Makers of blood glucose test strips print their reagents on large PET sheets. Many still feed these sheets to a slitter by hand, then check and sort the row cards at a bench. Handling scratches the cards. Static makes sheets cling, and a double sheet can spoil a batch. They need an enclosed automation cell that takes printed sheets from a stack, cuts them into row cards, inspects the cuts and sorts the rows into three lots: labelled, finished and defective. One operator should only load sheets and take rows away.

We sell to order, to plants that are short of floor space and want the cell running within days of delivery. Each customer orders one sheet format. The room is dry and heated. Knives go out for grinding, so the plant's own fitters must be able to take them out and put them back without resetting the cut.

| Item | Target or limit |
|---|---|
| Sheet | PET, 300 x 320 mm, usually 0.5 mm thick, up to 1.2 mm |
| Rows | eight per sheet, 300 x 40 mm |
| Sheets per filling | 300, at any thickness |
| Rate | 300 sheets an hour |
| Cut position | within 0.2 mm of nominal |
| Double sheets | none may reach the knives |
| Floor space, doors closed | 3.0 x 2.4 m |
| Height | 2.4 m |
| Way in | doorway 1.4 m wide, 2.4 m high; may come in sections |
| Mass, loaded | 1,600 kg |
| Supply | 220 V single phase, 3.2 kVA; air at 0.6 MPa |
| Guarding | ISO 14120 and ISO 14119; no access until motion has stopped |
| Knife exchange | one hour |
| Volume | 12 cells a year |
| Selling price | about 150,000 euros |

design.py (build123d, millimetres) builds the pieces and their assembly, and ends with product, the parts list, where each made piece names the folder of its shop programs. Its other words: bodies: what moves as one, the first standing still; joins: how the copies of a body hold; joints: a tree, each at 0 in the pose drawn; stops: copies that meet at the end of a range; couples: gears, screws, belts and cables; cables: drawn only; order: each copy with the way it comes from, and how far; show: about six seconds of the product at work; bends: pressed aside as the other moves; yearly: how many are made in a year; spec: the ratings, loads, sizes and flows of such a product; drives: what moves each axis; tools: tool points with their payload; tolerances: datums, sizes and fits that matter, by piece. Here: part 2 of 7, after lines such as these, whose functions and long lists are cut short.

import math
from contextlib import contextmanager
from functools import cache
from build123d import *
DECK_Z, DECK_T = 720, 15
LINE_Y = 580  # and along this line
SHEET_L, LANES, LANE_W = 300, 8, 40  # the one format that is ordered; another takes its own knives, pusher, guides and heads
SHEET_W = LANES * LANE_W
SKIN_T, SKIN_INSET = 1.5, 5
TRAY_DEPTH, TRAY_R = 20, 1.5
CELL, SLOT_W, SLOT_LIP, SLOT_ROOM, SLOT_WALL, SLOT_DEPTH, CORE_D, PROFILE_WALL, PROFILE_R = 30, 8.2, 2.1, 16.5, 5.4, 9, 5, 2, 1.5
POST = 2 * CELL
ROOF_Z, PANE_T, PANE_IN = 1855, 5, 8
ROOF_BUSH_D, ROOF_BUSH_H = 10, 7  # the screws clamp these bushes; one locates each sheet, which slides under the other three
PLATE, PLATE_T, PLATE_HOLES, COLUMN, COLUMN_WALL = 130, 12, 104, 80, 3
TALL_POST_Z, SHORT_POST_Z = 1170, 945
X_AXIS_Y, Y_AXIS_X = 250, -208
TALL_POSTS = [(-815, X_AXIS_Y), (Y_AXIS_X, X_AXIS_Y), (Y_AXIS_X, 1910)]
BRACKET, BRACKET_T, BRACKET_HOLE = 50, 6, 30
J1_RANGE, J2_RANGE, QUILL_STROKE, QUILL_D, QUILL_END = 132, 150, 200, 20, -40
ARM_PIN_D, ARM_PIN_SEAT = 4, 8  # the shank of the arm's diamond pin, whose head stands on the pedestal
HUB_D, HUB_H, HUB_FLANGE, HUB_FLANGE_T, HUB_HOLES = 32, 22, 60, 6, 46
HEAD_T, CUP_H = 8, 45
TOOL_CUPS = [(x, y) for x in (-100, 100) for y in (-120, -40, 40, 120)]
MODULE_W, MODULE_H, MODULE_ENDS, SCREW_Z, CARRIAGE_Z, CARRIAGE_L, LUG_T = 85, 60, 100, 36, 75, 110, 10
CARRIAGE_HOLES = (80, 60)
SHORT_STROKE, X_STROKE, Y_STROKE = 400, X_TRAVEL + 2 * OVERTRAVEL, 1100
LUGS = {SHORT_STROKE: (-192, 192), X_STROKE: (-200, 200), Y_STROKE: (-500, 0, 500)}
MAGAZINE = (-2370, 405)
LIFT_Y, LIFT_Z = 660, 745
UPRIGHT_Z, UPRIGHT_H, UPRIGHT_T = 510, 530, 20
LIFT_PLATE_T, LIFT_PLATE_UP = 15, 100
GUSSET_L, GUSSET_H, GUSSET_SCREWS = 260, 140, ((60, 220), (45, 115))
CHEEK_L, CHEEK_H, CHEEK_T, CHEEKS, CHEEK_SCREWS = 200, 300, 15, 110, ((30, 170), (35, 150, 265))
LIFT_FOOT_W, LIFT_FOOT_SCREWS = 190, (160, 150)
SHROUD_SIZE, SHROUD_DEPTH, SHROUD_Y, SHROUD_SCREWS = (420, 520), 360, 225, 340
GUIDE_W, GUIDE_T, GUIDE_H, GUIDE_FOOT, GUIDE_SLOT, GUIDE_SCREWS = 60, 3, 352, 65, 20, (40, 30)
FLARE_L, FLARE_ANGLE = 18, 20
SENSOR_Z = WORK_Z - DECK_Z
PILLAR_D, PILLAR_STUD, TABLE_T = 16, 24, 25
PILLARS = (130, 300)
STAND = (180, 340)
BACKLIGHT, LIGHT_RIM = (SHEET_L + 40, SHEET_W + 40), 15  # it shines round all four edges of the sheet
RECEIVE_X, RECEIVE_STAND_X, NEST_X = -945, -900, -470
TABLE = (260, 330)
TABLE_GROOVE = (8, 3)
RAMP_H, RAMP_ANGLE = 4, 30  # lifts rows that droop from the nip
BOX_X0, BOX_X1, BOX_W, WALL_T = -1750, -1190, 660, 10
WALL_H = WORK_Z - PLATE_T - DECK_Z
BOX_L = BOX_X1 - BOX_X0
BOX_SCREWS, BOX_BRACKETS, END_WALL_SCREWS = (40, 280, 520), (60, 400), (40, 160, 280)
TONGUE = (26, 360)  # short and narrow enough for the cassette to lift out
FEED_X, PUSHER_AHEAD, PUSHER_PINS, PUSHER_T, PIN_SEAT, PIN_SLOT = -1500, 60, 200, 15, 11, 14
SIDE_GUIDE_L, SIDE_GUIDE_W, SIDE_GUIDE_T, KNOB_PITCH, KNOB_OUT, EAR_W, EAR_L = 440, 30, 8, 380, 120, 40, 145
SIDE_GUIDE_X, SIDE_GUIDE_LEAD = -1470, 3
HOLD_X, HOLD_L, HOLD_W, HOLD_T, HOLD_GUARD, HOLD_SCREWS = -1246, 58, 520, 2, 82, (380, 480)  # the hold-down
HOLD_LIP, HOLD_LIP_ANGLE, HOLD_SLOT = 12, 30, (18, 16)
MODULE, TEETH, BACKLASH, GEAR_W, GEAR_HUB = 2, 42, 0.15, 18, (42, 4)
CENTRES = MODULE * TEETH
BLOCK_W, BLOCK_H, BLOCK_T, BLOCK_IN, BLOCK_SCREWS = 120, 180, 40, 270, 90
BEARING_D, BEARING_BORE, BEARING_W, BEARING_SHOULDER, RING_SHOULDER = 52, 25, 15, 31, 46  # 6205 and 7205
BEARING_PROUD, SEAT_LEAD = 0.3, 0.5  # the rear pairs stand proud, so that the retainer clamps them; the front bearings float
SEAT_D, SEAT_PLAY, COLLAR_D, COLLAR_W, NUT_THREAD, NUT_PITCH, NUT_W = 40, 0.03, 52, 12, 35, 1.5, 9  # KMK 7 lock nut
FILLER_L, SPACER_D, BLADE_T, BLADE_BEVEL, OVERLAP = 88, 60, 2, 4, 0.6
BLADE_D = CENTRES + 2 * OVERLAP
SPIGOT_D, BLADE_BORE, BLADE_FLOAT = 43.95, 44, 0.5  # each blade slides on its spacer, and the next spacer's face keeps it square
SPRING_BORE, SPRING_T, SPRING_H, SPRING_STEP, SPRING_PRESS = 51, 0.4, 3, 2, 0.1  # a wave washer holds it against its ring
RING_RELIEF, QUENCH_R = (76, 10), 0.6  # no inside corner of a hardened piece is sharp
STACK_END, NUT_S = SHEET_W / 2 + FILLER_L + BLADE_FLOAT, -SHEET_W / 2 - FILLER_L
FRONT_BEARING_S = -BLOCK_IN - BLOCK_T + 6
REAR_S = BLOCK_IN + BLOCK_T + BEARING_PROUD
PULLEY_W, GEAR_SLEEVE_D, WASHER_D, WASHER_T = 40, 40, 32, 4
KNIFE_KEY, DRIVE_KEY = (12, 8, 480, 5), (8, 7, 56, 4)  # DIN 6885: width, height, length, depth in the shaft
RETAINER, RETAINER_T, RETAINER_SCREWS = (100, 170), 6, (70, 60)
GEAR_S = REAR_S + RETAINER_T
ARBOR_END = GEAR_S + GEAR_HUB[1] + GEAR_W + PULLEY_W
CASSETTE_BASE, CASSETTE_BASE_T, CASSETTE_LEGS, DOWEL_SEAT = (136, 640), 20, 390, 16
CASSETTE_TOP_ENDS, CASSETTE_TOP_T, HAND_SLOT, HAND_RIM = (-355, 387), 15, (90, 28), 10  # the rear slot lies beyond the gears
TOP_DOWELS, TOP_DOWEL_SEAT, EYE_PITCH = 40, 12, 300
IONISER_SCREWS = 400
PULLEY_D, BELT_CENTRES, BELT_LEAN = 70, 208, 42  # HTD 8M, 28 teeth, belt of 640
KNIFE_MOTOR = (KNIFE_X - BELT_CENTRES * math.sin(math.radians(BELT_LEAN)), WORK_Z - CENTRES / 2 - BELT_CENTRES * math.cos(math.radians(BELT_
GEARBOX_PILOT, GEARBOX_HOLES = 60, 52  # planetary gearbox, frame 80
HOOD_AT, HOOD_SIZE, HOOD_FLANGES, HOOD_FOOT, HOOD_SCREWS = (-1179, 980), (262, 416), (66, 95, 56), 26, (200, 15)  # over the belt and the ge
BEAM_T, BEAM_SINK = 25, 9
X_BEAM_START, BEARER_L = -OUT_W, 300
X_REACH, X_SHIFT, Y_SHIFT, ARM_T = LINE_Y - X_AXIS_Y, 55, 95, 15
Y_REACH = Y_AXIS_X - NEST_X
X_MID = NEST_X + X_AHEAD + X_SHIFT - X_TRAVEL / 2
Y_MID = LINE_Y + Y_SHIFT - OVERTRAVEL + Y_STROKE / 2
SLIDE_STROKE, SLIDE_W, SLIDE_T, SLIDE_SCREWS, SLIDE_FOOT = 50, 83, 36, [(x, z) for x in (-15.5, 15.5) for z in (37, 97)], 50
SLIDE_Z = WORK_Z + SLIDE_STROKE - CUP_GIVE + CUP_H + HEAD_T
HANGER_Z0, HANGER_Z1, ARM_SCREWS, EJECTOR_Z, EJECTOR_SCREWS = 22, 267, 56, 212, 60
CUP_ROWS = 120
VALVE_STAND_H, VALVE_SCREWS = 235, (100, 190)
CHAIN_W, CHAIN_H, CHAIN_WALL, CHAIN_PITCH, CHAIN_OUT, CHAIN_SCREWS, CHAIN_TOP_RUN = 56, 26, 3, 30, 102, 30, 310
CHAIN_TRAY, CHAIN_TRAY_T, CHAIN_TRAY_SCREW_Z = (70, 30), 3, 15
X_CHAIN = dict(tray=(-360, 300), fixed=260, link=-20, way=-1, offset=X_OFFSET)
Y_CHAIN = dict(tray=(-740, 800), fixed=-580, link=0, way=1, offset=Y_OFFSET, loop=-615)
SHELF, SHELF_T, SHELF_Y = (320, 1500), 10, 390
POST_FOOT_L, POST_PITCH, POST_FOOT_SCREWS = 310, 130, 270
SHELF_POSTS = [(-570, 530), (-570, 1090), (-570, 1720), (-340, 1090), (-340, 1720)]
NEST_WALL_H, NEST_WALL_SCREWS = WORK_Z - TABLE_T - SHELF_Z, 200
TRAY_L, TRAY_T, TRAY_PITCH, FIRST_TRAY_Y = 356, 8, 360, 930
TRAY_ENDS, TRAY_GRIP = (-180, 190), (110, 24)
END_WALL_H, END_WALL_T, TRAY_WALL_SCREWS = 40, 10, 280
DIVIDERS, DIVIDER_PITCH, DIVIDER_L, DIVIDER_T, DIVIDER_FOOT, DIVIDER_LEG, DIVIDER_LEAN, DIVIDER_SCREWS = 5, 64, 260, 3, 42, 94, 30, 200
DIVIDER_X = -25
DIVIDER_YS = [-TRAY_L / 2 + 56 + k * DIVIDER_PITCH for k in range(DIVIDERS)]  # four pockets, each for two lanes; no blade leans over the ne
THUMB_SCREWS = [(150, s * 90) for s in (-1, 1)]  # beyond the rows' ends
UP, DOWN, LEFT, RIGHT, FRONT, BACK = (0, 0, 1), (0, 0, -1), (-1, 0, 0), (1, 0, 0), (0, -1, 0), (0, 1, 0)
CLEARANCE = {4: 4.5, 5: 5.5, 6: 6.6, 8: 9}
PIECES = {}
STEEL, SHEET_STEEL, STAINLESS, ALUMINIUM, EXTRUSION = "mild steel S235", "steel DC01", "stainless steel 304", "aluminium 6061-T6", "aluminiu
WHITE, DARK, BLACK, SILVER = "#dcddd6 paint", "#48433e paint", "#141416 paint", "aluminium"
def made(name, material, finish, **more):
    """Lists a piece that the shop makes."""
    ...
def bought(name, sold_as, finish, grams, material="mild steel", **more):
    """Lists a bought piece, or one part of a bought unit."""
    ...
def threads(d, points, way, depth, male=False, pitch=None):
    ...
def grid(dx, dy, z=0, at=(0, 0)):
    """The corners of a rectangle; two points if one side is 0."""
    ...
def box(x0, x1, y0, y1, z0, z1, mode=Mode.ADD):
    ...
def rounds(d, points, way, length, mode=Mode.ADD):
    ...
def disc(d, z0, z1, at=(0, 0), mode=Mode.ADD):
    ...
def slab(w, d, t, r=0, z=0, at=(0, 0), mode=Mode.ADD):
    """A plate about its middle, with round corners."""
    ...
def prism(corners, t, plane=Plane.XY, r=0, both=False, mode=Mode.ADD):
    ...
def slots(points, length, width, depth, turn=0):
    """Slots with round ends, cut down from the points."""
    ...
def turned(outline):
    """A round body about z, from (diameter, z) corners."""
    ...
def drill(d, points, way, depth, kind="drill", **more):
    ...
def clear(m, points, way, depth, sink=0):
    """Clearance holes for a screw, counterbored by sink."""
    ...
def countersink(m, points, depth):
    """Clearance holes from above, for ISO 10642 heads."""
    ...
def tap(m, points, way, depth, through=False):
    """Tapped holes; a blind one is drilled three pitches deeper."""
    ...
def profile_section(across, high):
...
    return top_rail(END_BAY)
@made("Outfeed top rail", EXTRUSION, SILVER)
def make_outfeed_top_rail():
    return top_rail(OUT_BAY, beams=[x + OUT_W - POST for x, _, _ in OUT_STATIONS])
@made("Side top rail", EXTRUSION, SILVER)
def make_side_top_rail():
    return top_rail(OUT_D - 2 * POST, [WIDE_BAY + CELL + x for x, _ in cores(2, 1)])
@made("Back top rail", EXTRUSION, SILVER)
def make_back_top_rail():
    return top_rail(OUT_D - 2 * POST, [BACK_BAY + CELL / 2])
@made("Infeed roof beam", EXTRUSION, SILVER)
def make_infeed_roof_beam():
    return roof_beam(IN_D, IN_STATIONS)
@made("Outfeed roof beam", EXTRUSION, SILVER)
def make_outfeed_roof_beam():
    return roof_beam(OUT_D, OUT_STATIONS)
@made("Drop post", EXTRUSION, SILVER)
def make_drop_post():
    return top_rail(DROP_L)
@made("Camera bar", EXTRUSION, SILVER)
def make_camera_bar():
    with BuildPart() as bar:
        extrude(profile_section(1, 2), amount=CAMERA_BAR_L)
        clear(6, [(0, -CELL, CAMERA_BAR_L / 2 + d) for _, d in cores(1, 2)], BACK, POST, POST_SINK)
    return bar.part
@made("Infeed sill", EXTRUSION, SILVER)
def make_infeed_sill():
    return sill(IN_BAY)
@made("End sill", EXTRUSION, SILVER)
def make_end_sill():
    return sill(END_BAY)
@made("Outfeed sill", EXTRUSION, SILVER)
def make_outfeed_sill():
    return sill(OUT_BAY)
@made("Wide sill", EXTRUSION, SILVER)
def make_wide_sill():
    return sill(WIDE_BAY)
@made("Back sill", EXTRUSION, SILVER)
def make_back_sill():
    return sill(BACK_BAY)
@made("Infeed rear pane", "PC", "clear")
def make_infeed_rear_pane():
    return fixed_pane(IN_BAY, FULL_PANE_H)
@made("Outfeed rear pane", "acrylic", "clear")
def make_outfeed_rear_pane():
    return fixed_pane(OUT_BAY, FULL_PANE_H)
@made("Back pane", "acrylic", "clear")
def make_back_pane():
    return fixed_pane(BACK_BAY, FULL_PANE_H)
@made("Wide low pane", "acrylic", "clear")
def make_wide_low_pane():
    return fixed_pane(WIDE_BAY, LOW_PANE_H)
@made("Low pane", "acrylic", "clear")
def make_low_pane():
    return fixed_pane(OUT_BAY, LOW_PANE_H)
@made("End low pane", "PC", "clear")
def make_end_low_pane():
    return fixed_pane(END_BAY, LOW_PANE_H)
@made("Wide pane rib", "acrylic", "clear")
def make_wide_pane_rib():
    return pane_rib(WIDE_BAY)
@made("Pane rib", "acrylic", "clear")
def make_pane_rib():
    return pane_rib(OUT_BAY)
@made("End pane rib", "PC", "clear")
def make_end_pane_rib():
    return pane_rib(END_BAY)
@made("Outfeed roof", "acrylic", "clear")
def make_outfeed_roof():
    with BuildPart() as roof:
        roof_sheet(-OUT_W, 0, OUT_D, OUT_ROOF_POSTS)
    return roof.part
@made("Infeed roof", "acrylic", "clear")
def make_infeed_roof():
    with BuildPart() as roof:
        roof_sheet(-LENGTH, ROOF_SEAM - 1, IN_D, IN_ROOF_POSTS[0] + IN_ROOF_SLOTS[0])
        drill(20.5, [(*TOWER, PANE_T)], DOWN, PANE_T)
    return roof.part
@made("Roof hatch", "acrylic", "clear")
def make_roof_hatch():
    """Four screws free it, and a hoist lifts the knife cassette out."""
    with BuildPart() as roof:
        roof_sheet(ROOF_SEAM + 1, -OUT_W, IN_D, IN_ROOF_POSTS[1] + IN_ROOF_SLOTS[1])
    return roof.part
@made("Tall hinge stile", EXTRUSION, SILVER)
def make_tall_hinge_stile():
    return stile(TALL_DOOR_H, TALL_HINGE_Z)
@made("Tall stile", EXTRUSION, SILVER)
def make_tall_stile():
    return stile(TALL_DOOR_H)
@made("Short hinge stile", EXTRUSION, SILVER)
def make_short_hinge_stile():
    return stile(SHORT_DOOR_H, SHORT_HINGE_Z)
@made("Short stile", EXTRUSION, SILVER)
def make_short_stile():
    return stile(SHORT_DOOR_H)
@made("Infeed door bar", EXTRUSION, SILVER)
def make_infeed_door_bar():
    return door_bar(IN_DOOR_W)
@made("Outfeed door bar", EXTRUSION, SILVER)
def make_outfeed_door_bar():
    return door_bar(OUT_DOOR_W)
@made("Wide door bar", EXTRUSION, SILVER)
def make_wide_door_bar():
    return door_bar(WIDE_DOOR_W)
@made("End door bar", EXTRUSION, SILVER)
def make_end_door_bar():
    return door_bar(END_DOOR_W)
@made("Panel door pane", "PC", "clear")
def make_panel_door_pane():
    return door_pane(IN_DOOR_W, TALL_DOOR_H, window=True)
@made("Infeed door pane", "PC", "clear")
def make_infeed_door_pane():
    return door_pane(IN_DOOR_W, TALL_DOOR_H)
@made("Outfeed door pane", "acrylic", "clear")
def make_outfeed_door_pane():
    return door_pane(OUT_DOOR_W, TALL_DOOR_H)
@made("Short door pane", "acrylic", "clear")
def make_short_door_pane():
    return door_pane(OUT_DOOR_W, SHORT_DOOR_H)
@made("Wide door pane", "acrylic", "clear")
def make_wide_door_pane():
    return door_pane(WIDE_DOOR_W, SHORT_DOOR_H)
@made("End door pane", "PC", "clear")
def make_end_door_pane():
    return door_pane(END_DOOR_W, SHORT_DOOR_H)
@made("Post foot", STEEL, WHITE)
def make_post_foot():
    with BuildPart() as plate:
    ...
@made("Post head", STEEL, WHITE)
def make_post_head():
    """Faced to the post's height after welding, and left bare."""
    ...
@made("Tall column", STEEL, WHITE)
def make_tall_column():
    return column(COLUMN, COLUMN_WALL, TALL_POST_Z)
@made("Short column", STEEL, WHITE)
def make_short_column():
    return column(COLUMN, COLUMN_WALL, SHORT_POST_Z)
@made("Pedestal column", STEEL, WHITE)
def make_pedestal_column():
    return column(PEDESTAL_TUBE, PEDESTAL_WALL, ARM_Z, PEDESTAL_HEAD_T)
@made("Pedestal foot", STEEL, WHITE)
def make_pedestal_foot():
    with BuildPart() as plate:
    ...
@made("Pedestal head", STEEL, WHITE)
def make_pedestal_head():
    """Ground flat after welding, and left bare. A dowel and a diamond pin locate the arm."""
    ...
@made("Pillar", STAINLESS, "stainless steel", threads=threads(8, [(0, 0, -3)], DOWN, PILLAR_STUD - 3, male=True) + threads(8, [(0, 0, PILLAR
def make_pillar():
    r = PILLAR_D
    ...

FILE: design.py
@made("Stand plate", ALUMINIUM, SILVER)
def make_stand_plate():
    with BuildPart() as plate:
        slab(*STAND, PLATE_T, 6)
        slab(STAND[0] - 70, STAND[1] - 100, PLATE_T, 12, mode=Mode.SUBTRACT)
        clear(8, grid(*PILLARS, PLATE_T), DOWN, PLATE_T)
    return plate.part


RAMP_L = RAMP_H / math.tan(math.radians(RAMP_ANGLE))
TABLE_SCREWS = grid(*PILLARS, TABLE_T, (RECEIVE_STAND_X - RECEIVE_X, 0))


@made("Row table", ALUMINIUM, BLACK)
def make_row_table():
    """A groove lies under each cut, for its burr."""
    with BuildPart() as table:
        slab(*TABLE, TABLE_T)
        prism([(-TABLE[0] / 2, TABLE_T - RAMP_H), (RAMP_L - TABLE[0] / 2, TABLE_T), (-TABLE[0] / 2, TABLE_T)], TABLE[1] / 2, Plane.XZ, both=True, mode=Mode.SUBTRACT)
        for k in range(1, LANES):
            y = k * LANE_W - SHEET_W / 2
            box(-TABLE[0] / 2, TABLE[0] / 2, y - TABLE_GROOVE[0] / 2, y + TABLE_GROOVE[0] / 2, TABLE_T - TABLE_GROOVE[1], TABLE_T, Mode.SUBTRACT)
        clear(8, TABLE_SCREWS, DOWN, TABLE_T, BEAM_SINK)
    return table.part


BACKLIGHT_T, BACKLIGHT_SCREWS = 12, grid(200, 200)


@made("Alignment table", ALUMINIUM, SILVER)
def make_alignment_table():
    """The backlight lies flush in its pocket."""
    with BuildPart() as table:
        slab(BACKLIGHT[0] + 2 * LIGHT_RIM, BACKLIGHT[1] + 2 * LIGHT_RIM, TABLE_T)
        slab(BACKLIGHT[0] + 1, BACKLIGHT[1] + 1, BACKLIGHT_T, 10, z=TABLE_T - BACKLIGHT_T, mode=Mode.SUBTRACT)
        clear(8, grid(*PILLARS, TABLE_T), DOWN, TABLE_T, BACKLIGHT_T + BEAM_SINK)
        clear(5, [(x, y, TABLE_T) for x, y, _ in BACKLIGHT_SCREWS], DOWN, TABLE_T)
        drill(12, [(0, 0, TABLE_T)], DOWN, TABLE_T)
    return table.part


# ---------------------------------------------------------------- sheet magazine

UPRIGHT_LUGS = [(s * PLATE_HOLES / 2, LIFT_Z + z - UPRIGHT_Z) for s in (-1, 1) for z in LUGS[SHORT_STROKE]]
UPRIGHT_SCREWS = [p for z in CHEEK_SCREWS[1] for p in grid(CHEEKS, 0, UPRIGHT_T, (0, DECK_Z + PLATE_T + z - UPRIGHT_Z))]
CHEEK_FOOT_SCREWS = [p for y in CHEEK_SCREWS[0] for p in grid(CHEEKS, 0, 0, (0, y - CHEEK_L / 2))]
PLATFORM_BACK = LIFT_Y - CARRIAGE_Z - LIFT_PLATE_T - MAGAZINE[1]


@made("Lift upright", ALUMINIUM, SILVER)
def make_lift_upright():
    with BuildPart() as plate:
        slab(PLATE, UPRIGHT_H, UPRIGHT_T, at=(0, UPRIGHT_H / 2))
        tap(8, [(x, y, UPRIGHT_T) for x, y in UPRIGHT_LUGS], DOWN, UPRIGHT_T, through=True)
        clear(6, UPRIGHT_SCREWS, DOWN, UPRIGHT_T, 7)
    return plate.part


@made("Lift cheek", ALUMINIUM, SILVER)
def make_lift_cheek():
    """Two of them brace the upright against its foot."""
    with BuildPart() as cheek:
        prism([(0, 0), (CHEEK_L, 0), (CHEEK_L, 30), (30, CHEEK_H), (0, CHEEK_H)], CHEEK_T)
        tap(6, [(x, 0, CHEEK_T / 2) for x in CHEEK_SCREWS[0]], BACK, 18)
        tap(6, [(0, z, CHEEK_T / 2) for z in CHEEK_SCREWS[1]], RIGHT, 18)
    return cheek.part


@made("Lift foot", ALUMINIUM, SILVER)
def make_lift_foot():
    with BuildPart() as foot:
        slab(LIFT_FOOT_W, CHEEK_L, PLATE_T, 6)
        clear(8, grid(*LIFT_FOOT_SCREWS), UP, PLATE_T)
        clear(6, CHEEK_FOOT_SCREWS, UP, PLATE_T, 7)
    return foot.part


@made("Lift plate", ALUMINIUM, SILVER)
def make_lift_plate():
    with BuildPart() as plate:
        slab(MODULE_W, CARRIAGE_L / 2 + LIFT_PLATE_UP, LIFT_PLATE_T, at=(0, (LIFT_PLATE_UP - CARRIAGE_L / 2) / 2))
        clear(6, grid(*CARRIAGE_HOLES[::-1]), UP, LIFT_PLATE_T)
        clear(6, [(0, LIFT_PLATE_UP - z, 0) for z in GUSSET_SCREWS[1]], UP, LIFT_PLATE_T, 7)
    return plate.part


@made("Lift gusset", ALUMINIUM, SILVER)
def make_lift_gusset():
    with BuildPart() as gusset:
        prism([(0, 0), (0, -GUSSET_H), (30, -GUSSET_H), (GUSSET_L, -25), (GUSSET_L, 0)], LIFT_PLATE_T)
        tap(6, [(x, 0, LIFT_PLATE_T / 2) for x in GUSSET_SCREWS[0]], FRONT, 18)
        tap(6, [(0, -z, LIFT_PLATE_T / 2) for z in GUSSET_SCREWS[1]], RIGHT, 18)
    return gusset.part


@made("Lift platform", ALUMINIUM, SILVER)
def make_lift_platform():
    with BuildPart() as plate:
        slab(SHEET_L - 4, SHEET_W - 4, PLATE_T, 8)
        clear(6, [(0, PLATFORM_BACK - y, PLATE_T) for y in GUSSET_SCREWS[0]], DOWN, PLATE_T, 7)
    return plate.part


@made("Magazine guide", STAINLESS, "stainless steel")
def make_magazine_guide():
    """Its inner face is x = 0, and its top flares out. The slots let it be set to the sheet."""
    bend = 2 * GUIDE_T
    with BuildPart() as guide:
        box(bend, GUIDE_FOOT, -GUIDE_W / 2, GUIDE_W / 2, 0, GUIDE_T)
        folded(GUIDE_W, GUIDE_T, GUIDE_T, 90, GUIDE_H - bend, upright_plane((bend, 0, 0), LEFT))
        folded(GUIDE_W, GUIDE_T, GUIDE_T, FLARE_ANGLE, FLARE_L, Plane(origin=(0, 0, GUIDE_H), x_dir=UP, z_dir=BACK))
        slots(grid(0, GUIDE_SCREWS[1], GUIDE_T, (GUIDE_SCREWS[0], 0)), GUIDE_SLOT + CLEARANCE[6], CLEARANCE[6], GUIDE_T)
        drill(12, [(0, 0, SENSOR_Z)], RIGHT, GUIDE_T, "tap", through=True, pitch=1)  # M12x1, for the stack sensor, a nozzle or a separator
    return guide.part


# ---------------------------------------------------------------- feed table

def box_wall(motor=False):
    """x along the line from the box's left end, y up, z through the wall toward the front."""
    with BuildPart() as wall:
        slab(BOX_L, WALL_H, WALL_T, at=(BOX_L / 2, WALL_H / 2))
        tap(8, [(x, BRACKET_HOLE, WALL_T) for x in BOX_BRACKETS], DOWN, WALL_T, through=True)
        clear(5, [(WALL_T / 2 + 3, y, WALL_T) for y in END_WALL_SCREWS], DOWN, WALL_T)
        tap(5, [(x, WALL_H, WALL_T / 2) for x in BOX_SCREWS], FRONT, 12)
        if motor:
            at = (KNIFE_MOTOR[0] - BOX_X0, KNIFE_MOTOR[1] - DECK_Z)
            slots([(*at, WALL_T)], GEARBOX_PILOT + 5, GEARBOX_PILOT + 1, WALL_T, 90 - BELT_LEAN)
            slots([(x, y, WALL_T) for x, y, _ in grid(GEARBOX_HOLES + 14, GEARBOX_HOLES + 14, at=at)], 11, 7, WALL_T, 90 - BELT_LEAN)  # to tighten the belt
    return wall.part


@made("Box front wall", ALUMINIUM, "#eeeeec paint")
def make_box_front_wall():
    return box_wall()


@made("Box rear wall", ALUMINIUM, "#eeeeec paint")
def make_box_rear_wall():
    return box_wall(motor=True)


@made("Box end wall", ALUMINIUM, "#eeeeec paint")
def make_box_end_wall():
    """The feed module passes through the notch."""
    half, neck, sill_y = BOX_W / 2 - WALL_T, PLATE / 2 + 2, SHORT_POST_Z - DECK_Z - 18
    with BuildPart() as wall:
        slab(2 * half, WALL_H, WALL_T, at=(0, WALL_H / 2))
        slab(2 * neck, WALL_H, WALL_T, 6, at=(0, sill_y + WALL_H / 2), mode=Mode.SUBTRACT)
        for s, way in ((-1, RIGHT), (1, LEFT)):
            tap(5, [(s * half, y, WALL_T / 2) for y in END_WALL_SCREWS], way, 12)
    return wall.part


KNOBS = grid(KNOB_PITCH, SHEET_W + 2 * KNOB_OUT, at=(SIDE_GUIDE_X - BOX_X0, 0))
HOLD_POINTS = [p for span in HOLD_SCREWS for p in grid(0, span, at=(HOLD_L / 2, 0))]
HOLD_LIPS = [(-PUSHER_PINS / 2 + HOLD_SLOT[1] / 2, PUSHER_PINS / 2 - HOLD_SLOT[1] / 2)] + [(s * (PUSHER_PINS + HOLD_SLOT[1]) / 2, s * (SHEET_W / 2 - 2)) for s in (-1, 1)]
TABLE_TOP_SCREWS = [(x, s * (BOX_W - WALL_T) / 2, PLATE_T) for x in BOX_SCREWS for s in (-1, 1)]


@made("Feed table", ALUMINIUM, "#eeeeec paint")
def make_feed_table():
    """From the box's left end; its tongue reaches in to the knives."""
    half, tip, neck = BOX_W / 2 + 3, BOX_L + TONGUE[0], TONGUE[1] / 2
    with BuildPart() as table:
        prism([(0, -half), (BOX_L, -half), (BOX_L, -neck), (tip, -neck), (tip, neck), (BOX_L, neck), (BOX_L, half), (0, half)], PLATE_T, r=6)
        slots(grid(0, PUSHER_PINS, PLATE_T, (FEED_X + PUSHER_AHEAD - BOX_X0, 0)), SHORT_STROKE + 2 * PIN_SLOT, PIN_SLOT, PLATE_T)
        clear(5, TABLE_TOP_SCREWS, DOWN, PLATE_T, 6)
        tap(6, [(x, y, PLATE_T) for x, y, _ in KNOBS] + [(x + HOLD_X - BOX_X0, y, PLATE_T) for x, y, _ in HOLD_POINTS], DOWN, PLATE_T, through=True)
    return table.part


@made("Side guide", ALUMINIUM, SILVER)
def make_side_guide():
    """The sheet runs along y = 0. Star knobs clamp the slotted ears."""
    end, inner, outer = SIDE_GUIDE_L / 2, (KNOB_PITCH - EAR_W) / 2, (KNOB_PITCH + EAR_W) / 2
    half = [(end - 20, 0), (end, 4), (end, SIDE_GUIDE_W), (outer, SIDE_GUIDE_W), (outer, EAR_L), (inner, EAR_L), (inner, SIDE_GUIDE_W)]
    with BuildPart() as guide:
        prism(half + [(-x, y) for x, y in half[::-1]], SIDE_GUIDE_T, r=4)
        slots(grid(KNOB_PITCH, 0, SIDE_GUIDE_T, (0, KNOB_OUT - 32)), 88, 8, SIDE_GUIDE_T, 90)
        prism([(0, SIDE_GUIDE_T - SIDE_GUIDE_LEAD), (SIDE_GUIDE_LEAD, SIDE_GUIDE_T), (0, SIDE_GUIDE_T)], end, Plane.YZ, both=True, mode=Mode.SUBTRACT)  # leads the sheet down
    return guide.part


@made("Hold-down", STAINLESS, "stainless steel")
def make_hold_down():
    """It stands a washer's thickness over the table and keeps the sheet flat. Its lips lead the sheet in, and its upright keeps fingers out of the nip."""
    with BuildPart() as plate:
        box(0, HOLD_L, -HOLD_W / 2, HOLD_W / 2, 0, HOLD_T)
        folded(HOLD_W, HOLD_T, HOLD_T, 90, HOLD_GUARD, upright_plane((HOLD_L, 0, 0), RIGHT))
        for a, b in HOLD_LIPS:
            folded(abs(b - a), HOLD_T, HOLD_T, HOLD_LIP_ANGLE, HOLD_LIP, upright_plane((0, (a + b) / 2, 0), LEFT))
        slots(grid(0, PUSHER_PINS, HOLD_T), 2 * HOLD_SLOT[0], HOLD_SLOT[1], HOLD_T)  # for the pusher's pins
        clear(6, HOLD_POINTS, UP, HOLD_T)
    return plate.part


@made("Pusher", ALUMINIUM, SILVER)
def make_pusher():
    half = [(-CARRIAGE_L / 2, MODULE_W / 2), (PUSHER_AHEAD - 20, PUSHER_PINS / 2 + 15), (PUSHER_AHEAD + 15, PUSHER_PINS / 2 + 15)]
    with BuildPart() as pusher:
        prism([(x, -y) for x, y in half] + half[::-1], PUSHER_T, r=5)
        clear(6, grid(*CARRIAGE_HOLES, PUSHER_T), DOWN, PUSHER_T, 7)
        drill(10, grid(0, PUSHER_PINS, PUSHER_T, (PUSHER_AHEAD, 0)), DOWN, PIN_SEAT, "ream", blind=True)
    return pusher.part


# ---------------------------------------------------------------- knife cassette

ARBORS = grid(0, CENTRES)
BLOCK_S = BLOCK_IN + BLOCK_T / 2
RETAINER_POINTS = [(s * RETAINER_SCREWS[0] / 2, k * RETAINER_SCREWS[1]) for s in (-1, 1) for k in (-1, 0, 1)]


def end_block(fixed):
    """About the nip, y up, from its inner face on z = 0 to its outer face."""
    outer = [(x, y, BLOCK_T) for x, y, _ in ARBORS]
    with BuildPart() as block:
        slab(BLOCK_W, BLOCK_H, BLOCK_T)
        drill(BEARING_D, outer, DOWN, 2 * BEARING_W - BEARING_PROUD if fixed else BLOCK_T, "bore")
        chamfer(block.edges().filter_by(GeomType.CIRCLE).group_by(Axis.Z)[-1], SEAT_LEAD)
        if fixed:
            drill(RING_SHOULDER, outer, DOWN, BLOCK_T, "cut")
            tap(6, [(x, y, BLOCK_T) for x, y in RETAINER_POINTS], DOWN, 12)
        for s, way in ((1, FRONT), (-1, BACK)):
            tap(8, [(x, s * BLOCK_H / 2, BLOCK_T / 2) for x, _, _ in grid(BLOCK_SCREWS, 0)], way, 18)
        drill(8, [(0, -BLOCK_H / 2, BLOCK_T / 2)], BACK, 12, "ream", blind=True)
        drill(6, [(x, BLOCK_H / 2, BLOCK_T / 2) for x, _, _ in grid(TOP_DOWELS, 0)], FRONT, TOP_DOWEL_SEAT, "ream", blind=True)
    return block.part


@made("Front end block", STEEL, "steel")
def make_front_end_block():
    return end_block(fixed=False)


@made("Rear end block", STEEL, "steel")
def make_rear_end_block():
    return end_block(fixed=True)


@made("Bearing retainer", STEEL, "zinc steel")
def make_bearing_retainer():
    with BuildPart() as plate:
        slab(*RETAINER, RETAINER_T, 8)
        drill(RING_SHOULDER, [(x, y, RETAINER_T) for x, y, _ in ARBORS], DOWN, RETAINER_T, "cut")
        clear(6, [(x, y, RETAINER_T) for x, y in RETAINER_POINTS], DOWN, RETAINER_T)
    return plate.part


CASSETTE_LEG_SCREWS = [p for _, y, _ in grid(0, CASSETTE_LEGS) for p in grid(PLATE_HOLES, PLATE_HOLES, CASSETTE_BASE_T, (0, y))]


@made("Cassette base", ALUMINIUM, SILVER)
def make_cassette_base():
    with BuildPart() as plate:
        slab(*CASSETTE_BASE, CASSETTE_BASE_T)
        clear(8, CASSETTE_LEG_SCREWS, DOWN, CASSETTE_BASE_T, BEAM_SINK)
        clear(8, grid(BLOCK_SCREWS, 2 * BLOCK_S, CASSETTE_BASE_T), DOWN, CASSETTE_BASE_T)
        drill(8, grid(0, 2 * BLOCK_S, CASSETTE_BASE_T), DOWN, DOWEL_SEAT, "ream", blind=True)
    return plate.part


@made("Cassette top", ALUMINIUM, SILVER)
def make_cassette_top():
    """Its dowels space and square the end blocks; their holes are reamed through plate and block together, with the bores set in line."""
    front, rear = CASSETTE_TOP_ENDS
    inset = HAND_RIM + HAND_SLOT[1] / 2
    with BuildPart() as plate:
        slab(BLOCK_W, rear - front, CASSETTE_TOP_T, at=(0, (front + rear) / 2))
        chamfer(plate.edges().filter_by(Axis.Z), 12)
        slots([(0, y, CASSETTE_TOP_T) for y in (front + inset, rear - inset)], *HAND_SLOT, CASSETTE_TOP_T)
        clear(8, grid(BLOCK_SCREWS, 2 * BLOCK_S, CASSETTE_TOP_T), DOWN, CASSETTE_TOP_T, BEAM_SINK)
        drill(6, grid(TOP_DOWELS, 2 * BLOCK_S, CASSETTE_TOP_T), DOWN, CASSETTE_TOP_T, "ream")
        tap(8, grid(0, EYE_PITCH, CASSETTE_TOP_T), DOWN, CASSETTE_TOP_T, through=True)
        tap(5, grid(0, IONISER_SCREWS, CASSETTE_TOP_T / 2, (BLOCK_W / 2, 0)), LEFT, 12)
    return plate.part


THREAD_S = (-BLOCK_IN + 2, NUT_S - 1)
DRIVE_KEY_S = GEAR_S + DRIVE_KEY[2] / 2
ARBOR_OUTLINE = [
    (BEARING_BORE - 1, FRONT_BEARING_S + 0.5), (BEARING_BORE, FRONT_BEARING_S + 1), (BEARING_BORE, FRONT_BEARING_S + BEARING_W), (BEARING_SHOULDER, FRONT_BEARING_S + BEARING_W),
    (BEARING_SHOULDER, THREAD_S[0]), (NUT_THREAD, THREAD_S[0] + 2), (NUT_THREAD, THREAD_S[1]), (NUT_THREAD - 3, THREAD_S[1]), (NUT_THREAD - 3, THREAD_S[1] + 4),
    (SEAT_D - 2, THREAD_S[1] + 4), (SEAT_D - SEAT_PLAY, THREAD_S[1] + 5), (SEAT_D - SEAT_PLAY, STACK_END), (COLLAR_D, STACK_END), (COLLAR_D, STACK_END + COLLAR_W),
    (BEARING_SHOULDER, STACK_END + COLLAR_W), (BEARING_SHOULDER, REAR_S - 2 * BEARING_W), (BEARING_BORE, REAR_S - 2 * BEARING_W), (BEARING_BORE, ARBOR_END - 1), (BEARING_BORE - 1, ARBOR_END - 0.5)]


def key_seat(key, d, middle):
    with BuildSketch(Plane.YZ.offset(d / 2)) as seat:
        with Locations((0, middle)):
            SlotOverall(key[2], key[0], rotation=90)
    extrude(seat.sketch, amount=-key[3], mode=Mode.SUBTRACT)


@made("Arbor", "alloy steel 42CrMo4", "steel", threads=threads(NUT_THREAD, [(0, 0, THREAD_S[0])], UP, THREAD_S[1] - THREAD_S[0], True, NUT_PITCH))
def make_arbor():
    first, last = ARBOR_OUTLINE[0][1], ARBOR_OUTLINE[-1][1]
    with BuildPart() as arbor:
        turned([(0, first), *ARBOR_OUTLINE, (0, last)])
        tap(8, [(0, 0, first)], UP, 18)
        tap(8, [(0, 0, last)], DOWN, 18)
        key_seat(KNIFE_KEY, SEAT_D, 0)
        key_seat(DRIVE_KEY, BEARING_BORE, DRIVE_KEY_S)
    return arbor.part


def sleeve_outline(bore, d, length, lead=0.5):
    return [(bore + 2 * lead, 0), (d, 0), (d, length), (bore + 2 * lead, length), (bore, length - lead), (bore, lead)]


KEY_ROOM = 0.4
KNIFE_KEYWAY = (KNIFE_KEY[0] + 0.1, SEAT_D / 2 + KNIFE_KEY[1] - KNIFE_KEY[3] + KEY_ROOM)
SHIM_BORE, SHIM_KEYWAY = SEAT_D + 0.2, (KNIFE_KEY[0] + 0.3, KNIFE_KEYWAY[1])
DRIVE_KEYWAY = (DRIVE_KEY[0] + 0.04, BEARING_BORE / 2 + DRIVE_KEY[1] - DRIVE_KEY[3] + KEY_ROOM)


def keyed(outline, key=KNIFE_KEYWAY):
    with BuildPart() as ring:
        turned(outline)
        keyway(*key, max(z for _, z in outline))
    return ring.part


RING_W = LANE_W - RING_RELIEF[1]
RING_OUTLINE = [(SEAT_D + 1, 0), (CENTRES, 0), (CENTRES, RING_W), (RING_RELIEF[0] + 2 * QUENCH_R, RING_W), (RING_RELIEF[0], RING_W + QUENCH_R),
                (RING_RELIEF[0], LANE_W), (SEAT_D + 1, LANE_W), (SEAT_D, LANE_W - 0.5), (SEAT_D, 0.5)]
BLADE_OUTLINE = [(BLADE_BORE, 0), (BLADE_D - 2 * BLADE_BEVEL, 0), (BLADE_D, BLADE_T - 0.1), (BLADE_D, BLADE_T), (BLADE_BORE, BLADE_T)]
SPACER_SHOULDER = LANE_W - BLADE_FLOAT - BLADE_T - SPRING_H
SPACER_OUTSIDE = [(SPIGOT_D, LANE_W), (SPIGOT_D, SPACER_SHOULDER + SPRING_STEP), (SPRING_BORE - 0.2, SPACER_SHOULDER + SPRING_STEP),
                  (SPRING_BORE - 0.2, SPACER_SHOULDER), (SPACER_D, SPACER_SHOULDER), (SPACER_D, 0)]


@made("Knife ring", "tool steel O1", "steel")
def make_knife_ring():
    """Its square edge on z = 0 cuts against a blade, which dips into the next ring's relief."""
    return keyed(RING_OUTLINE)


@made("Blade", "tool steel O1", "steel")
def make_blade():
    return keyed(BLADE_OUTLINE)


@made("Blade spacer", "steel C45", "steel")
def make_blade_spacer():
    """A step centres the wave washer. The key stands out through the spigot, and drives the blade."""
    return keyed([*SPACER_OUTSIDE, (SEAT_D + 1, 0), (SEAT_D, 0.5), (SEAT_D, LANE_W)])


@made("Filler sleeve", "steel C45", "steel")
def make_filler_sleeve():
    """Knives take its place for wider sheets."""
    return keyed(sleeve_outline(SEAT_D, SPACER_D, FILLER_L))


@made("Setting shim", "spring steel", "steel")
def make_setting_shim():
    """It sets the two stacks apart, so that each blade can follow its ring."""
    return keyed([(SHIM_BORE, 0), (SPACER_D, 0), (SPACER_D, BLADE_FLOAT), (SHIM_BORE, BLADE_FLOAT)], SHIM_KEYWAY)


@made("Gear sleeve", "steel C45", "steel")
def make_gear_sleeve():
    return keyed(sleeve_outline(BEARING_BORE, GEAR_SLEEVE_D, PULLEY_W), DRIVE_KEYWAY)


@made("End washer", "steel C45", "zinc steel")
def make_end_washer():
    with BuildPart() as washer:
        disc(WASHER_D, 0, WASHER_T)
        clear(8, [(0, 0, WASHER_T)], DOWN, WASHER_T)
    return washer.part


@made("Bearing spacer", "steel C45", "steel")
def make_bearing_spacer():
    """Reaches through the retainer, so that the gear clamps the inner rings."""
    with BuildPart() as spacer:
        turned(sleeve_outline(BEARING_BORE, WASHER_D, RETAINER_T))
    return spacer.part

GEAR_HUB_OUTLINE = [(GEAR_HUB[0], 0), (GEAR_HUB[0], GEAR_HUB[1] - QUENCH_R), (GEAR_HUB[0] + 2 * QUENCH_R, GEAR_HUB[1])]


@made("Arbor gear", "case-hardening steel 16MnCr5", "steel")
def make_arbor_gear():
    pitch_r, pressure = CENTRES / 2, math.radians(20)
    base_r, root_r, tip_r = pitch_r * math.cos(pressure), pitch_r - 1.25 * MODULE, pitch_r + MODULE
    involute = lambda a: math.tan(a) - a
    half = lambda r: (math.pi * MODULE - 2 * BACKLASH) / 4 / pitch_r + involute(pressure) - involute(math.acos(min(base_r / r, 1)))
    with BuildPart() as gear:
        with BuildSketch(Plane.XY.offset(GEAR_HUB[1])):
            with BuildLine():
                for k in range(TEETH):
                    at = lambda r, side, tooth=k: (r * math.cos(2 * math.pi * tooth / TEETH + side * half(r)), r * math.sin(2 * math.pi * tooth / TEETH + side * half(r)))
                    Line(at(root_r, -1), at(base_r, -1))
                    ThreePointArc(at(base_r, -1), at(pitch_r, -1), at(tip_r, -1))
                    Line(at(tip_r, -1), at(tip_r, 1))
                    ThreePointArc(at(tip_r, 1), at(pitch_r, 1), at(base_r, 1))
                    Polyline(at(base_r, 1), at(root_r, 1), at(root_r, -1, k + 1))
            make_face()
        extrude(amount=GEAR_W)
        turned([(0, 0), *GEAR_HUB_OUTLINE, (0, GEAR_HUB[1])])
        disc(BEARING_BORE, 0, GEAR_HUB[1] + GEAR_W, mode=Mode.SUBTRACT)
        keyway(*DRIVE_KEYWAY, GEAR_HUB[1] + GEAR_W)
    return gear.part


HOOD_BEND = TRAY_R + SKIN_T


def hood(size, flanges, screw_pitch):
    """About the middle of its back, y up. Flanges turn in at the left, the right and the top, and the foot turns outward."""
    w, h = (s - 2 * HOOD_BEND for s in size)
    with BuildPart() as cover:
        slab(w, h, SKIN_T)
        for way, reach, length, flange in zip((LEFT, RIGHT, BACK), (w, w, h), (h, h, w), flanges):
            folded(length, SKIN_T, TRAY_R, 90, flange - HOOD_BEND, upright_plane(Vector(way) * reach / 2, way))
        folded(w, SKIN_T, TRAY_R, 90, HOOD_FOOT - TRAY_R, Plane(origin=(0, -h / 2, SKIN_T), x_dir=FRONT, z_dir=RIGHT))
        rounds(CLEARANCE[6], grid(screw_pitch, 0, -HOOD_SCREWS[1], (0, -size[1] / 2)), BACK, SKIN_T, Mode.SUBTRACT)
    return cover.part


@made("Belt hood", SHEET_STEEL, WHITE)
def make_belt_hood():
    """It closes round the belt and the gears."""
    return hood(HOOD_SIZE, HOOD_FLANGES, HOOD_SCREWS[0])


@made("Lift shroud", SHEET_STEEL, WHITE)
def make_lift_shroud():
    """It stands round the lift inside the cabinet, and keeps hands from the edge of the well."""
    return hood(SHROUD_SIZE, (SHROUD_DEPTH, SHROUD_DEPTH), SHROUD_SCREWS)


# ---------------------------------------------------------------- transfers and vacuum heads

def lug_points(stroke, z=0):
    return [(x, s * PLATE_HOLES / 2, z) for x in LUGS[stroke] for s in (-1, 1)]


def tray_screws(chain):
    """In the beam's side."""
    start, end = chain["tray"]
    count = math.ceil((end - start) / 340)
    return [(round(start + 50 + k * (end - start - 100) / count), PLATE / 2, CHAIN_TRAY_SCREW_Z) for k in range(count + 1)]


@made("X beam", ALUMINIUM, SILVER)
def make_x_beam():
    """Along x, about the middle of the module's travel."""
    with BuildPart() as beam:
        box(X_BEAM_START - X_MID, Y_AXIS_X + PLATE / 2 - X_MID, -PLATE / 2, PLATE / 2, 0, BEAM_T)
        clear(8, grid(PLATE_HOLES, PLATE_HOLES, BEAM_T, (TALL_POSTS[0][0] - X_MID, 0)), DOWN, BEAM_T, BEAM_SINK)
        clear(8, grid(PLATE_HOLES, PLATE_HOLES, BEAM_T, (Y_AXIS_X - X_MID, 0)), DOWN, BEAM_T)
        tap(8, lug_points(X_STROKE, BEAM_T), DOWN, 16)
        tap(5, tray_screws(X_CHAIN), FRONT, 11)
    return beam.part


@made("Y beam", ALUMINIUM, SILVER)
def make_y_beam():
    """Along x, which points to the front, about the middle of the module's travel."""
    near, far = (Y_MID - y for _, y in TALL_POSTS[1:])
    with BuildPart() as beam:
        box(far - PLATE / 2, near + PLATE / 2, -PLATE / 2, PLATE / 2, 0, BEAM_T)
        clear(8, [p for x in (near, far) for p in grid(PLATE_HOLES, PLATE_HOLES, BEAM_T, (x, 0))], DOWN, BEAM_T, BEAM_SINK)
        tap(8, lug_points(Y_STROKE, BEAM_T), DOWN, 16)
        tap(5, tray_screws(Y_CHAIN), FRONT, 11)
    return beam.part


def chain_tray(chain):
    """An angle along x, with its corner on y = z = 0."""
    (start, end), (wide, high), t = chain["tray"], CHAIN_TRAY, CHAIN_TRAY_T
    with BuildPart() as tray:
        prism([(0, 0), (wide, 0), (wide, t), (t, t), (t, high), (0, high)], end - start, Plane.YZ.offset(start))
        clear(5, [(x, 0, z) for x, _, z in tray_screws(chain)], BACK, t)
        clear(4, [p for end in ("fixed", "loop") if end in chain for p in grid(0, CHAIN_SCREWS, t, (chain[end], CHAIN_OUT - PLATE / 2))], DOWN, t)
    return tray.part


@made("X chain tray", EXTRUSION, SILVER)
def make_x_chain_tray():
    return chain_tray(X_CHAIN)


@made("Y chain tray", EXTRUSION, SILVER)
def make_y_chain_tray():
    return chain_tray(Y_CHAIN)


VALVE_STAND_X = -PLATE / 2 - 15


@made("Rear bearer", ALUMINIUM, SILVER)
def make_rear_bearer():
    with BuildPart() as bearer:
        slab(BEARER_L, PLATE, BEAM_T, at=(-20, 0))
        clear(8, grid(PLATE_HOLES, PLATE_HOLES, BEAM_T), DOWN, BEAM_T)
        clear(6, grid(0, VALVE_SCREWS[0], 0, (VALVE_STAND_X, 0)), UP, BEAM_T, 7)
    return bearer.part


@made("Valve stand", ALUMINIUM, SILVER)
def make_valve_stand():
    with BuildPart() as stand:
        slab(PLATE, VALVE_STAND_H, PLATE_T, at=(0, VALVE_STAND_H / 2))
        tap(6, grid(VALVE_SCREWS[0], 0, PLATE_T / 2), BACK, 18)
        tap(5, grid(VALVE_SCREWS[0], 0, PLATE_T, (0, VALVE_SCREWS[1])), DOWN, PLATE_T, through=True)
    return stand.part


def transfer_arm(shift, reach, chain):
    """From the carriage out to the hanger; reach is to the head's middle, and its sign says to which side."""
    s, end = math.copysign(1, reach), abs(reach) - SLIDE_T / 2 - PLATE_T
    side = [(CARRIAGE_L / 2, -MODULE_W / 2), (CARRIAGE_L / 2, MODULE_W / 2), (shift + SLIDE_W / 2, end - 40), (shift + SLIDE_W / 2, end),
            (shift - SLIDE_W / 2, end), (shift - SLIDE_W / 2, end - 40), (-CARRIAGE_L / 2, MODULE_W / 2), (-CARRIAGE_L / 2, -MODULE_W / 2)]
    tail = -CHAIN_OUT - CHAIN_W / 2
    if s < 0:  # the chain runs on the other side
        side += [(-CELL, tail), (CELL, tail)]
    with BuildPart() as arm:
        prism([(x, s * y) for x, y in side], ARM_T, r=7)
        tap(4, grid(0, CHAIN_SCREWS, ARM_T, (chain["link"], CHAIN_OUT)), DOWN, ARM_T, through=True)
        clear(6, grid(*CARRIAGE_HOLES, ARM_T), DOWN, ARM_T, 7)
        tap(6, grid(ARM_SCREWS, 0, ARM_T / 2, (shift, s * end)), FRONT if s > 0 else BACK, 18)
    return arm.part


@made("X arm", ALUMINIUM, SILVER)
def make_x_arm():
    return transfer_arm(-X_SHIFT, X_REACH, X_CHAIN)


@made("Y arm", ALUMINIUM, SILVER)
def make_y_arm():
    return transfer_arm(Y_SHIFT, -Y_REACH, Y_CHAIN)


ARM_LEVELS = [TALL_POST_Z + k * BEAM_T + CARRIAGE_Z + ARM_T / 2 - SLIDE_Z for k in (1, 2)]


@made("Hanger", ALUMINIUM, SILVER)
def make_hanger():
    """y up from the slide's foot; the slide lies on its upper face. It has holes for either arm."""
    with BuildPart() as plate:
        slab(SLIDE_W, HANGER_Z1 - HANGER_Z0, PLATE_T, at=(0, (HANGER_Z0 + HANGER_Z1) / 2))
        clear(5, [(x, z, PLATE_T) for x, z in SLIDE_SCREWS], DOWN, PLATE_T)
        clear(6, [p for z in ARM_LEVELS for p in grid(ARM_SCREWS, 0, PLATE_T, (0, z))], DOWN, PLATE_T, 7)
        tap(4, grid(EJECTOR_SCREWS, 0, PLATE_T, (0, EJECTOR_Z)), DOWN, PLATE_T, through=True)
    return plate.part


ROW_CUPS = [(s * CUP_ROWS / 2, (k + 0.5) * LANE_W - SHEET_W / 2) for s in (-1, 1) for k in range(LANES)]


def cup_frame(span, length, web):
    """Two bars of cups, joined by a web."""
    half = [(span / 2 + 12, -length / 2), (span / 2 + 12, length / 2), (span / 2 - 12, length / 2), (span / 2 - 12, web / 2),
            (12 - span / 2, web / 2), (12 - span / 2, length / 2)]
    prism(half + [(-x, -y) for x, y in half], HEAD_T, r=5)


@made("Row head", ALUMINIUM, SILVER)
def make_row_head():
    with BuildPart() as frame:
        cup_frame(CUP_ROWS, SHEET_W - 10, 90)
        tap(8, [(x, y, HEAD_T) for x, y in ROW_CUPS], DOWN, HEAD_T, through=True)
        clear(5, grid(SLIDE_FOOT, 0, HEAD_T) + grid(0, SLIDE_FOOT, HEAD_T), DOWN, HEAD_T)
    return frame.part


HUB_SCREWS = [(HUB_HOLES / 2 * x, HUB_HOLES / 2 * y) for x, y in ((1, 0), (0, 1), (-1, 0), (0, -1))]


@made("Sheet head", ALUMINIUM, SILVER)
def make_sheet_head():
    with BuildPart() as frame:
        cup_frame(2 * TOOL_CUPS[-1][0], 2 * TOOL_CUPS[-1][1] + 24, HUB_FLANGE + 4)
        tap(8, [(x, y, HEAD_T) for x, y in TOOL_CUPS], DOWN, HEAD_T, through=True)
        tap(5, [(x, y, HEAD_T) for x, y in HUB_SCREWS], DOWN, HEAD_T, through=True)
        tap(8, [(0, 0, HEAD_T)], DOWN, HEAD_T, through=True)
    return frame.part


HUB_OUTLINE = [(QUILL_D, 0), (HUB_FLANGE, 0), (HUB_FLANGE, HUB_FLANGE_T), (HUB_D, HUB_FLANGE_T), (HUB_D, HUB_H), (QUILL_D + 1, HUB_H), (QUILL_D, HUB_H - 0.5)]
HUB_SET_Z = 15


@made("Tool hub", ALUMINIUM, SILVER)
def make_tool_hub():
    with BuildPart() as hub:
        turned(HUB_OUTLINE)
        clear(5, [(x, y, HUB_FLANGE_T) for x, y in HUB_SCREWS], DOWN, HUB_FLANGE_T)
        tap(5, [(HUB_D / 2, 0, HUB_SET_Z)], LEFT, (HUB_D - QUILL_D) / 2 + 1, through=True)
    return hub.part


# ---------------------------------------------------------------- row magazines

SHELF_POST_SCREWS = [(s * CELL / 2, k * POST_PITCH / 2 + s * CELL / 2) for k in (-1, 1) for s in (-1, 1)]
SHELF_MIDDLE = (NEST_X, SHELF_Y + SHELF[1] / 2)
TRAY_YS = [FIRST_TRAY_Y + k * TRAY_PITCH for k in range(3)]
NEST_FOOT_SCREWS = grid(NEST_WALL_SCREWS, PILLARS[1], at=(NEST_X, LINE_Y))


@made("Shelf post", EXTRUSION, SILVER)
def make_shelf_post():
    length = SHORT_POST_Z - DECK_Z - PLATE_T
    with BuildPart() as post:
        extrude(profile_section(2, 2), amount=length)
        tap_ends([(s * CELL / 2, s * CELL / 2) for s in (-1, 1)], length)
    return post.part


@made("Shelf foot", ALUMINIUM, SILVER)
def make_shelf_foot():
    with BuildPart() as foot:
        slab(POST, POST_FOOT_L, PLATE_T)
        clear(8, grid(0, POST_FOOT_SCREWS), UP, PLATE_T)
        clear(6, [(x, y, 0) for x, y in SHELF_POST_SCREWS], UP, PLATE_T, 7)
    return foot.part


@made("Shelf", ALUMINIUM, SILVER)
def make_shelf():
    here = lambda points: [(p[0] - SHELF_MIDDLE[0], p[1] - SHELF_MIDDLE[1], SHELF_T) for p in points]
    with BuildPart() as shelf:
        slab(*SHELF, SHELF_T, 5)
        clear(6, here(spots([Pos(*at) for at in SHELF_POSTS], SHELF_POST_SCREWS)), DOWN, SHELF_T, 6.5)
        clear(6, here(NEST_FOOT_SCREWS), DOWN, SHELF_T)
        tap(6, here(spots([Pos(NEST_X, y) for y in TRAY_YS], THUMB_SCREWS)), DOWN, SHELF_T, through=True)
    return shelf.part


@made("Nest wall", ALUMINIUM, BLACK)
def make_nest_wall():
    with BuildPart() as wall:
        slab(TABLE[0], NEST_WALL_H, UPRIGHT_T, at=(0, NEST_WALL_H / 2))
        tap(6, grid(NEST_WALL_SCREWS, 0, UPRIGHT_T / 2), BACK, 18)
        tap(8, [(x, NEST_WALL_H, UPRIGHT_T / 2) for x, y, _ in TABLE_SCREWS if y > 0], FRONT, 18)
    return wall.part


DIVIDER_HOLES = grid(DIVIDER_SCREWS, 0, DIVIDER_T, (0, 14))
TRAY_WALL_POINTS = grid(0, TRAY_WALL_SCREWS, at=(TRAY_ENDS[0] + END_WALL_T / 2 + 2, 0))


@made("Magazine tray", ALUMINIUM, SILVER)
def make_magazine_tray():
    """Both ends overhang the shelf. It lifts straight up, and leaves level over the Y beam."""
    inner, outer = TRAY_ENDS
    with BuildPart() as tray:
        slab(outer - inner, TRAY_L, TRAY_T, 5, at=((inner + outer) / 2, 0))
        slots([(outer - HAND_RIM - TRAY_GRIP[1] / 2, 0, TRAY_T)], *TRAY_GRIP, TRAY_T, 90)
        tap(4, spots([Pos(DIVIDER_X, y, TRAY_T - DIVIDER_T) for y in DIVIDER_YS], DIVIDER_HOLES), DOWN, TRAY_T, through=True)
        clear(6, [(x, y, TRAY_T) for x, y in THUMB_SCREWS], DOWN, TRAY_T)
        clear(5, TRAY_WALL_POINTS, UP, TRAY_T)
    return tray.part


@made("Magazine wall", ALUMINIUM, BLACK)
def make_magazine_wall():
    """It closes the pockets' inner ends."""
    with BuildPart() as wall:
        slab(TRAY_L - 10, END_WALL_H, END_WALL_T, at=(0, END_WALL_H / 2))
        tap(5, grid(TRAY_WALL_SCREWS, 0, END_WALL_T / 2), BACK, 14)
    return wall.part


@made("Divider", "aluminium 5052-H32", BLACK)
def make_divider():
    """Its foot lies along +y and its blade leans toward -y, so that a dropped row slides down it and lies flat on the foot."""
    with BuildPart() as divider:
        box(-DIVIDER_L / 2, DIVIDER_L / 2, 0, DIVIDER_FOOT, 0, DIVIDER_T)
        folded(DIVIDER_L, DIVIDER_T, DIVIDER_T, 90 - DIVIDER_LEAN, DIVIDER_LEG, upright_plane((0, 0, 0), FRONT))
        countersink(4, DIVIDER_HOLES, DIVIDER_T)
    return divider.part


# ---------------------------------------------------------------- standard parts

CAP_HEAD = {4: (7, 3), 5: (8.5, 4), 6: (10, 5), 8: (13, 6)}  # head and key
BUTTON_HEAD = {4: (7.6, 2.2, 2.5), 5: (9.5, 2.75, 3), 6: (10.5, 3.3, 4)}
WASHER_M6, LOCK_WASHER_T = 1.6, 2.5
STANDARD = {"Cap": "ISO4762", "Button": "ISO7380", "Countersunk": "ISO10642", "Set": "ISO4026"}


def hexagon(across, z0, z1, mode=Mode.ADD):
    with BuildSketch(Plane.XY.offset(z0)) as section:
        RegularPolygon(across / 2, 6, major_radius=False)
    extrude(section.sketch, amount=z1 - z0, mode=mode)


@cache
def make_screw(head, d, length):
    if head == "Cap":
        wide, key = CAP_HEAD[d]
        top = [(d, 0), (wide, 0), (wide, 0.9 * d), (0.9 * wide, d)]
    elif head == "Button":
        wide, high, key = BUTTON_HEAD[d]
        top = [(d, 0), (wide, 0), (wide, 0.15 * high), (0.8 * wide, 0.62 * high), (0.5 * wide, high)]
    elif head == "Countersunk":
        top, key = [(d, -0.62 * d), (2.24 * d, 0)], 0.6 * d
    else:
        top, key = [(d, 0)], 0.5 * d
    with BuildPart() as screw:
        turned([(0, -length), (d - 1.2, -length), (d, 0.6 - length), *top, (0, top[-1][1])])
        hexagon(key, top[-1][1] - 0.4 * d, top[-1][1], Mode.SUBTRACT)
    return screw.part


def hex_nut(d, across, high):
    with BuildPart() as nut:
        hexagon(across, 0, high)
        disc(d, 0, high, mode=Mode.SUBTRACT)
    return nut.part


def dowel(d, length):
    with BuildPart() as pin:
        turned([(0, 0), (0.8 * d, 0), (d, d / 10), (d, length - d / 10), (0.8 * d, length), (0, length)])
    return pin.part


def ring(bore, d, z0, z1):
    with BuildPart() as part:
        disc(d, z0, z1)
        disc(bore, z0, z1, mode=Mode.SUBTRACT)
    return part.part


def standard(name, size, **more):
    def listed(make):
        PIECES[name] = dict(bought=size, **more)
        return cache(make)
    return listed


@standard("Nut M4", "ISO4032 M4")
def make_nut_m4():
    return hex_nut(4, 7, 3.2)


@standard("Nut M6", "ISO4032 M6")
def make_nut_m6():
    return hex_nut(6, 10, 5.2)


@standard("Nut M16", "ISO4035 M16")
def make_nut_m16():
    return hex_nut(16, 24, 8)


@standard("Washer M6", "ISO7089 M6")
def make_washer_m6():
    return ring(6.4, 12, 0, WASHER_M6)


@bought("Roof bush", "flanged spacer bush for M6, shank 10 x 5, flange 20 x 2, zinc steel", "zinc steel", 6.3)
def make_roof_bush():
    with BuildPart() as bush:
        turned([(6.4, 0), (ROOF_BUSH_D, 0), (ROOF_BUSH_D, PANE_T), (20, PANE_T), (20, ROOF_BUSH_H), (6.4, ROOF_BUSH_H)])
    return bush.part


@bought("Lock washer", "wedge-locking washer pair M8, 8.7 x 13.5 x 2.5", "zinc steel", 1.5)
def make_lock_washer():
    return ring(8.7, 13.5, 0, LOCK_WASHER_T)


def locating_pin(relieved, d=8, shank=8, seat=DOWEL_SEAT, flank=5):
    """A shank that is pressed in, and a head with a lead-in; a relieved head locates along x only."""
    tight, head = shank + 0.015, d - 0.03
    with BuildPart() as pin:
        turned([(0, 0), (shank - 1, 0), (tight, 0.8), (tight, seat), (head, seat), (head, seat + 5), (d - 2, seat + 8), (0, seat + 8)])
        if relieved:
            for s in (-1, 1):
                prism([(-flank, s * 0.3), (0, s * 0.4 * d), (flank, s * 0.3), (flank, s * 5), (-flank, s * 5)], 8, Plane.XY.offset(seat), mode=Mode.SUBTRACT)
    return pin.part


@bought("Cassette dowel", "locating pin, hardened, shank 8 m6 x 16, round head 8 g6 x 8", "steel", 9)
def make_cassette_dowel():
    return locating_pin(False)


@bought("Diamond pin", "locating pin, hardened, shank 8 m6 x 16, diamond head 8 g6 x 8", "steel", 8)
def make_diamond_pin():
    return locating_pin(True)


@bought("Arm diamond pin", "locating pin, hardened, shank 4 p6 x 8, diamond head 5.97 x 8 with lands of 1", "steel", 2)
def make_arm_diamond_pin():
    return locating_pin(True, 6, ARM_PIN_D, ARM_PIN_SEAT, 3.25)


@standard("Dowel", "ISO2338 6x20")
def make_dowel():
    return dowel(6, 20)


@bought("Lifting eye", "lifting eye bolt DIN 580 M8, 140 kg", "zinc steel", 60, threads=threads(8, [(0, 0, 0)], DOWN, 13, True))
def make_lifting_eye():
    with BuildPart() as eye:
        turned([(0, -13), (8, -13), (8, 0), (20, 0), (20, 4), (14, 7), (0, 7)])
        with Locations((0, 0, 19)):
            Torus(14, 4, rotation=(0, 90, 0))
    return eye.part


@standard("Pusher pin", "ISO2338 10x40")
def make_pusher_pin():
    return dowel(10, 40)


@bought("Lock nut M20", "hex lock nut M20x1.5, 24 across flats, 3 high", "nickel", 4, "brass", threads=threads(20, [(0, 0, 0)], UP, 3))
def make_lock_nut_m20():
    return hex_nut(20, 24, 3)

@bought("Hammer nut", "hammer nut for profile 30, slot 8, M5, steel", "zinc steel", 3.6, threads=threads(5, [(0, 0, 1.6)], DOWN, 5.8))
def make_hammer_nut():
    long, wide, thick, bevel, neck = 16, 7.8, 4.2, 1.8, 1.6
    with BuildPart() as nut:
        prism([(-long / 2, 0), (-long / 2, bevel - thick), (bevel - long / 2, -thick), (long / 2 - bevel, -thick), (long / 2, bevel - thick), (long / 2, 0)], wide / 2, Plane.YZ, both=True)
        for length, rise, mode in ((long, -thick, Mode.INTERSECT), (wide, neck, Mode.ADD)):
            with BuildSketch() as plan:
                Rectangle(wide, length)
                fillet([v for v in plan.vertices() if v.X * v.Y > 0], wide * 0.45)  # two corners are round, so that it can turn one way
            extrude(amount=rise, mode=mode)
        disc(5, -thick, neck, mode=Mode.SUBTRACT)
    return nut.part
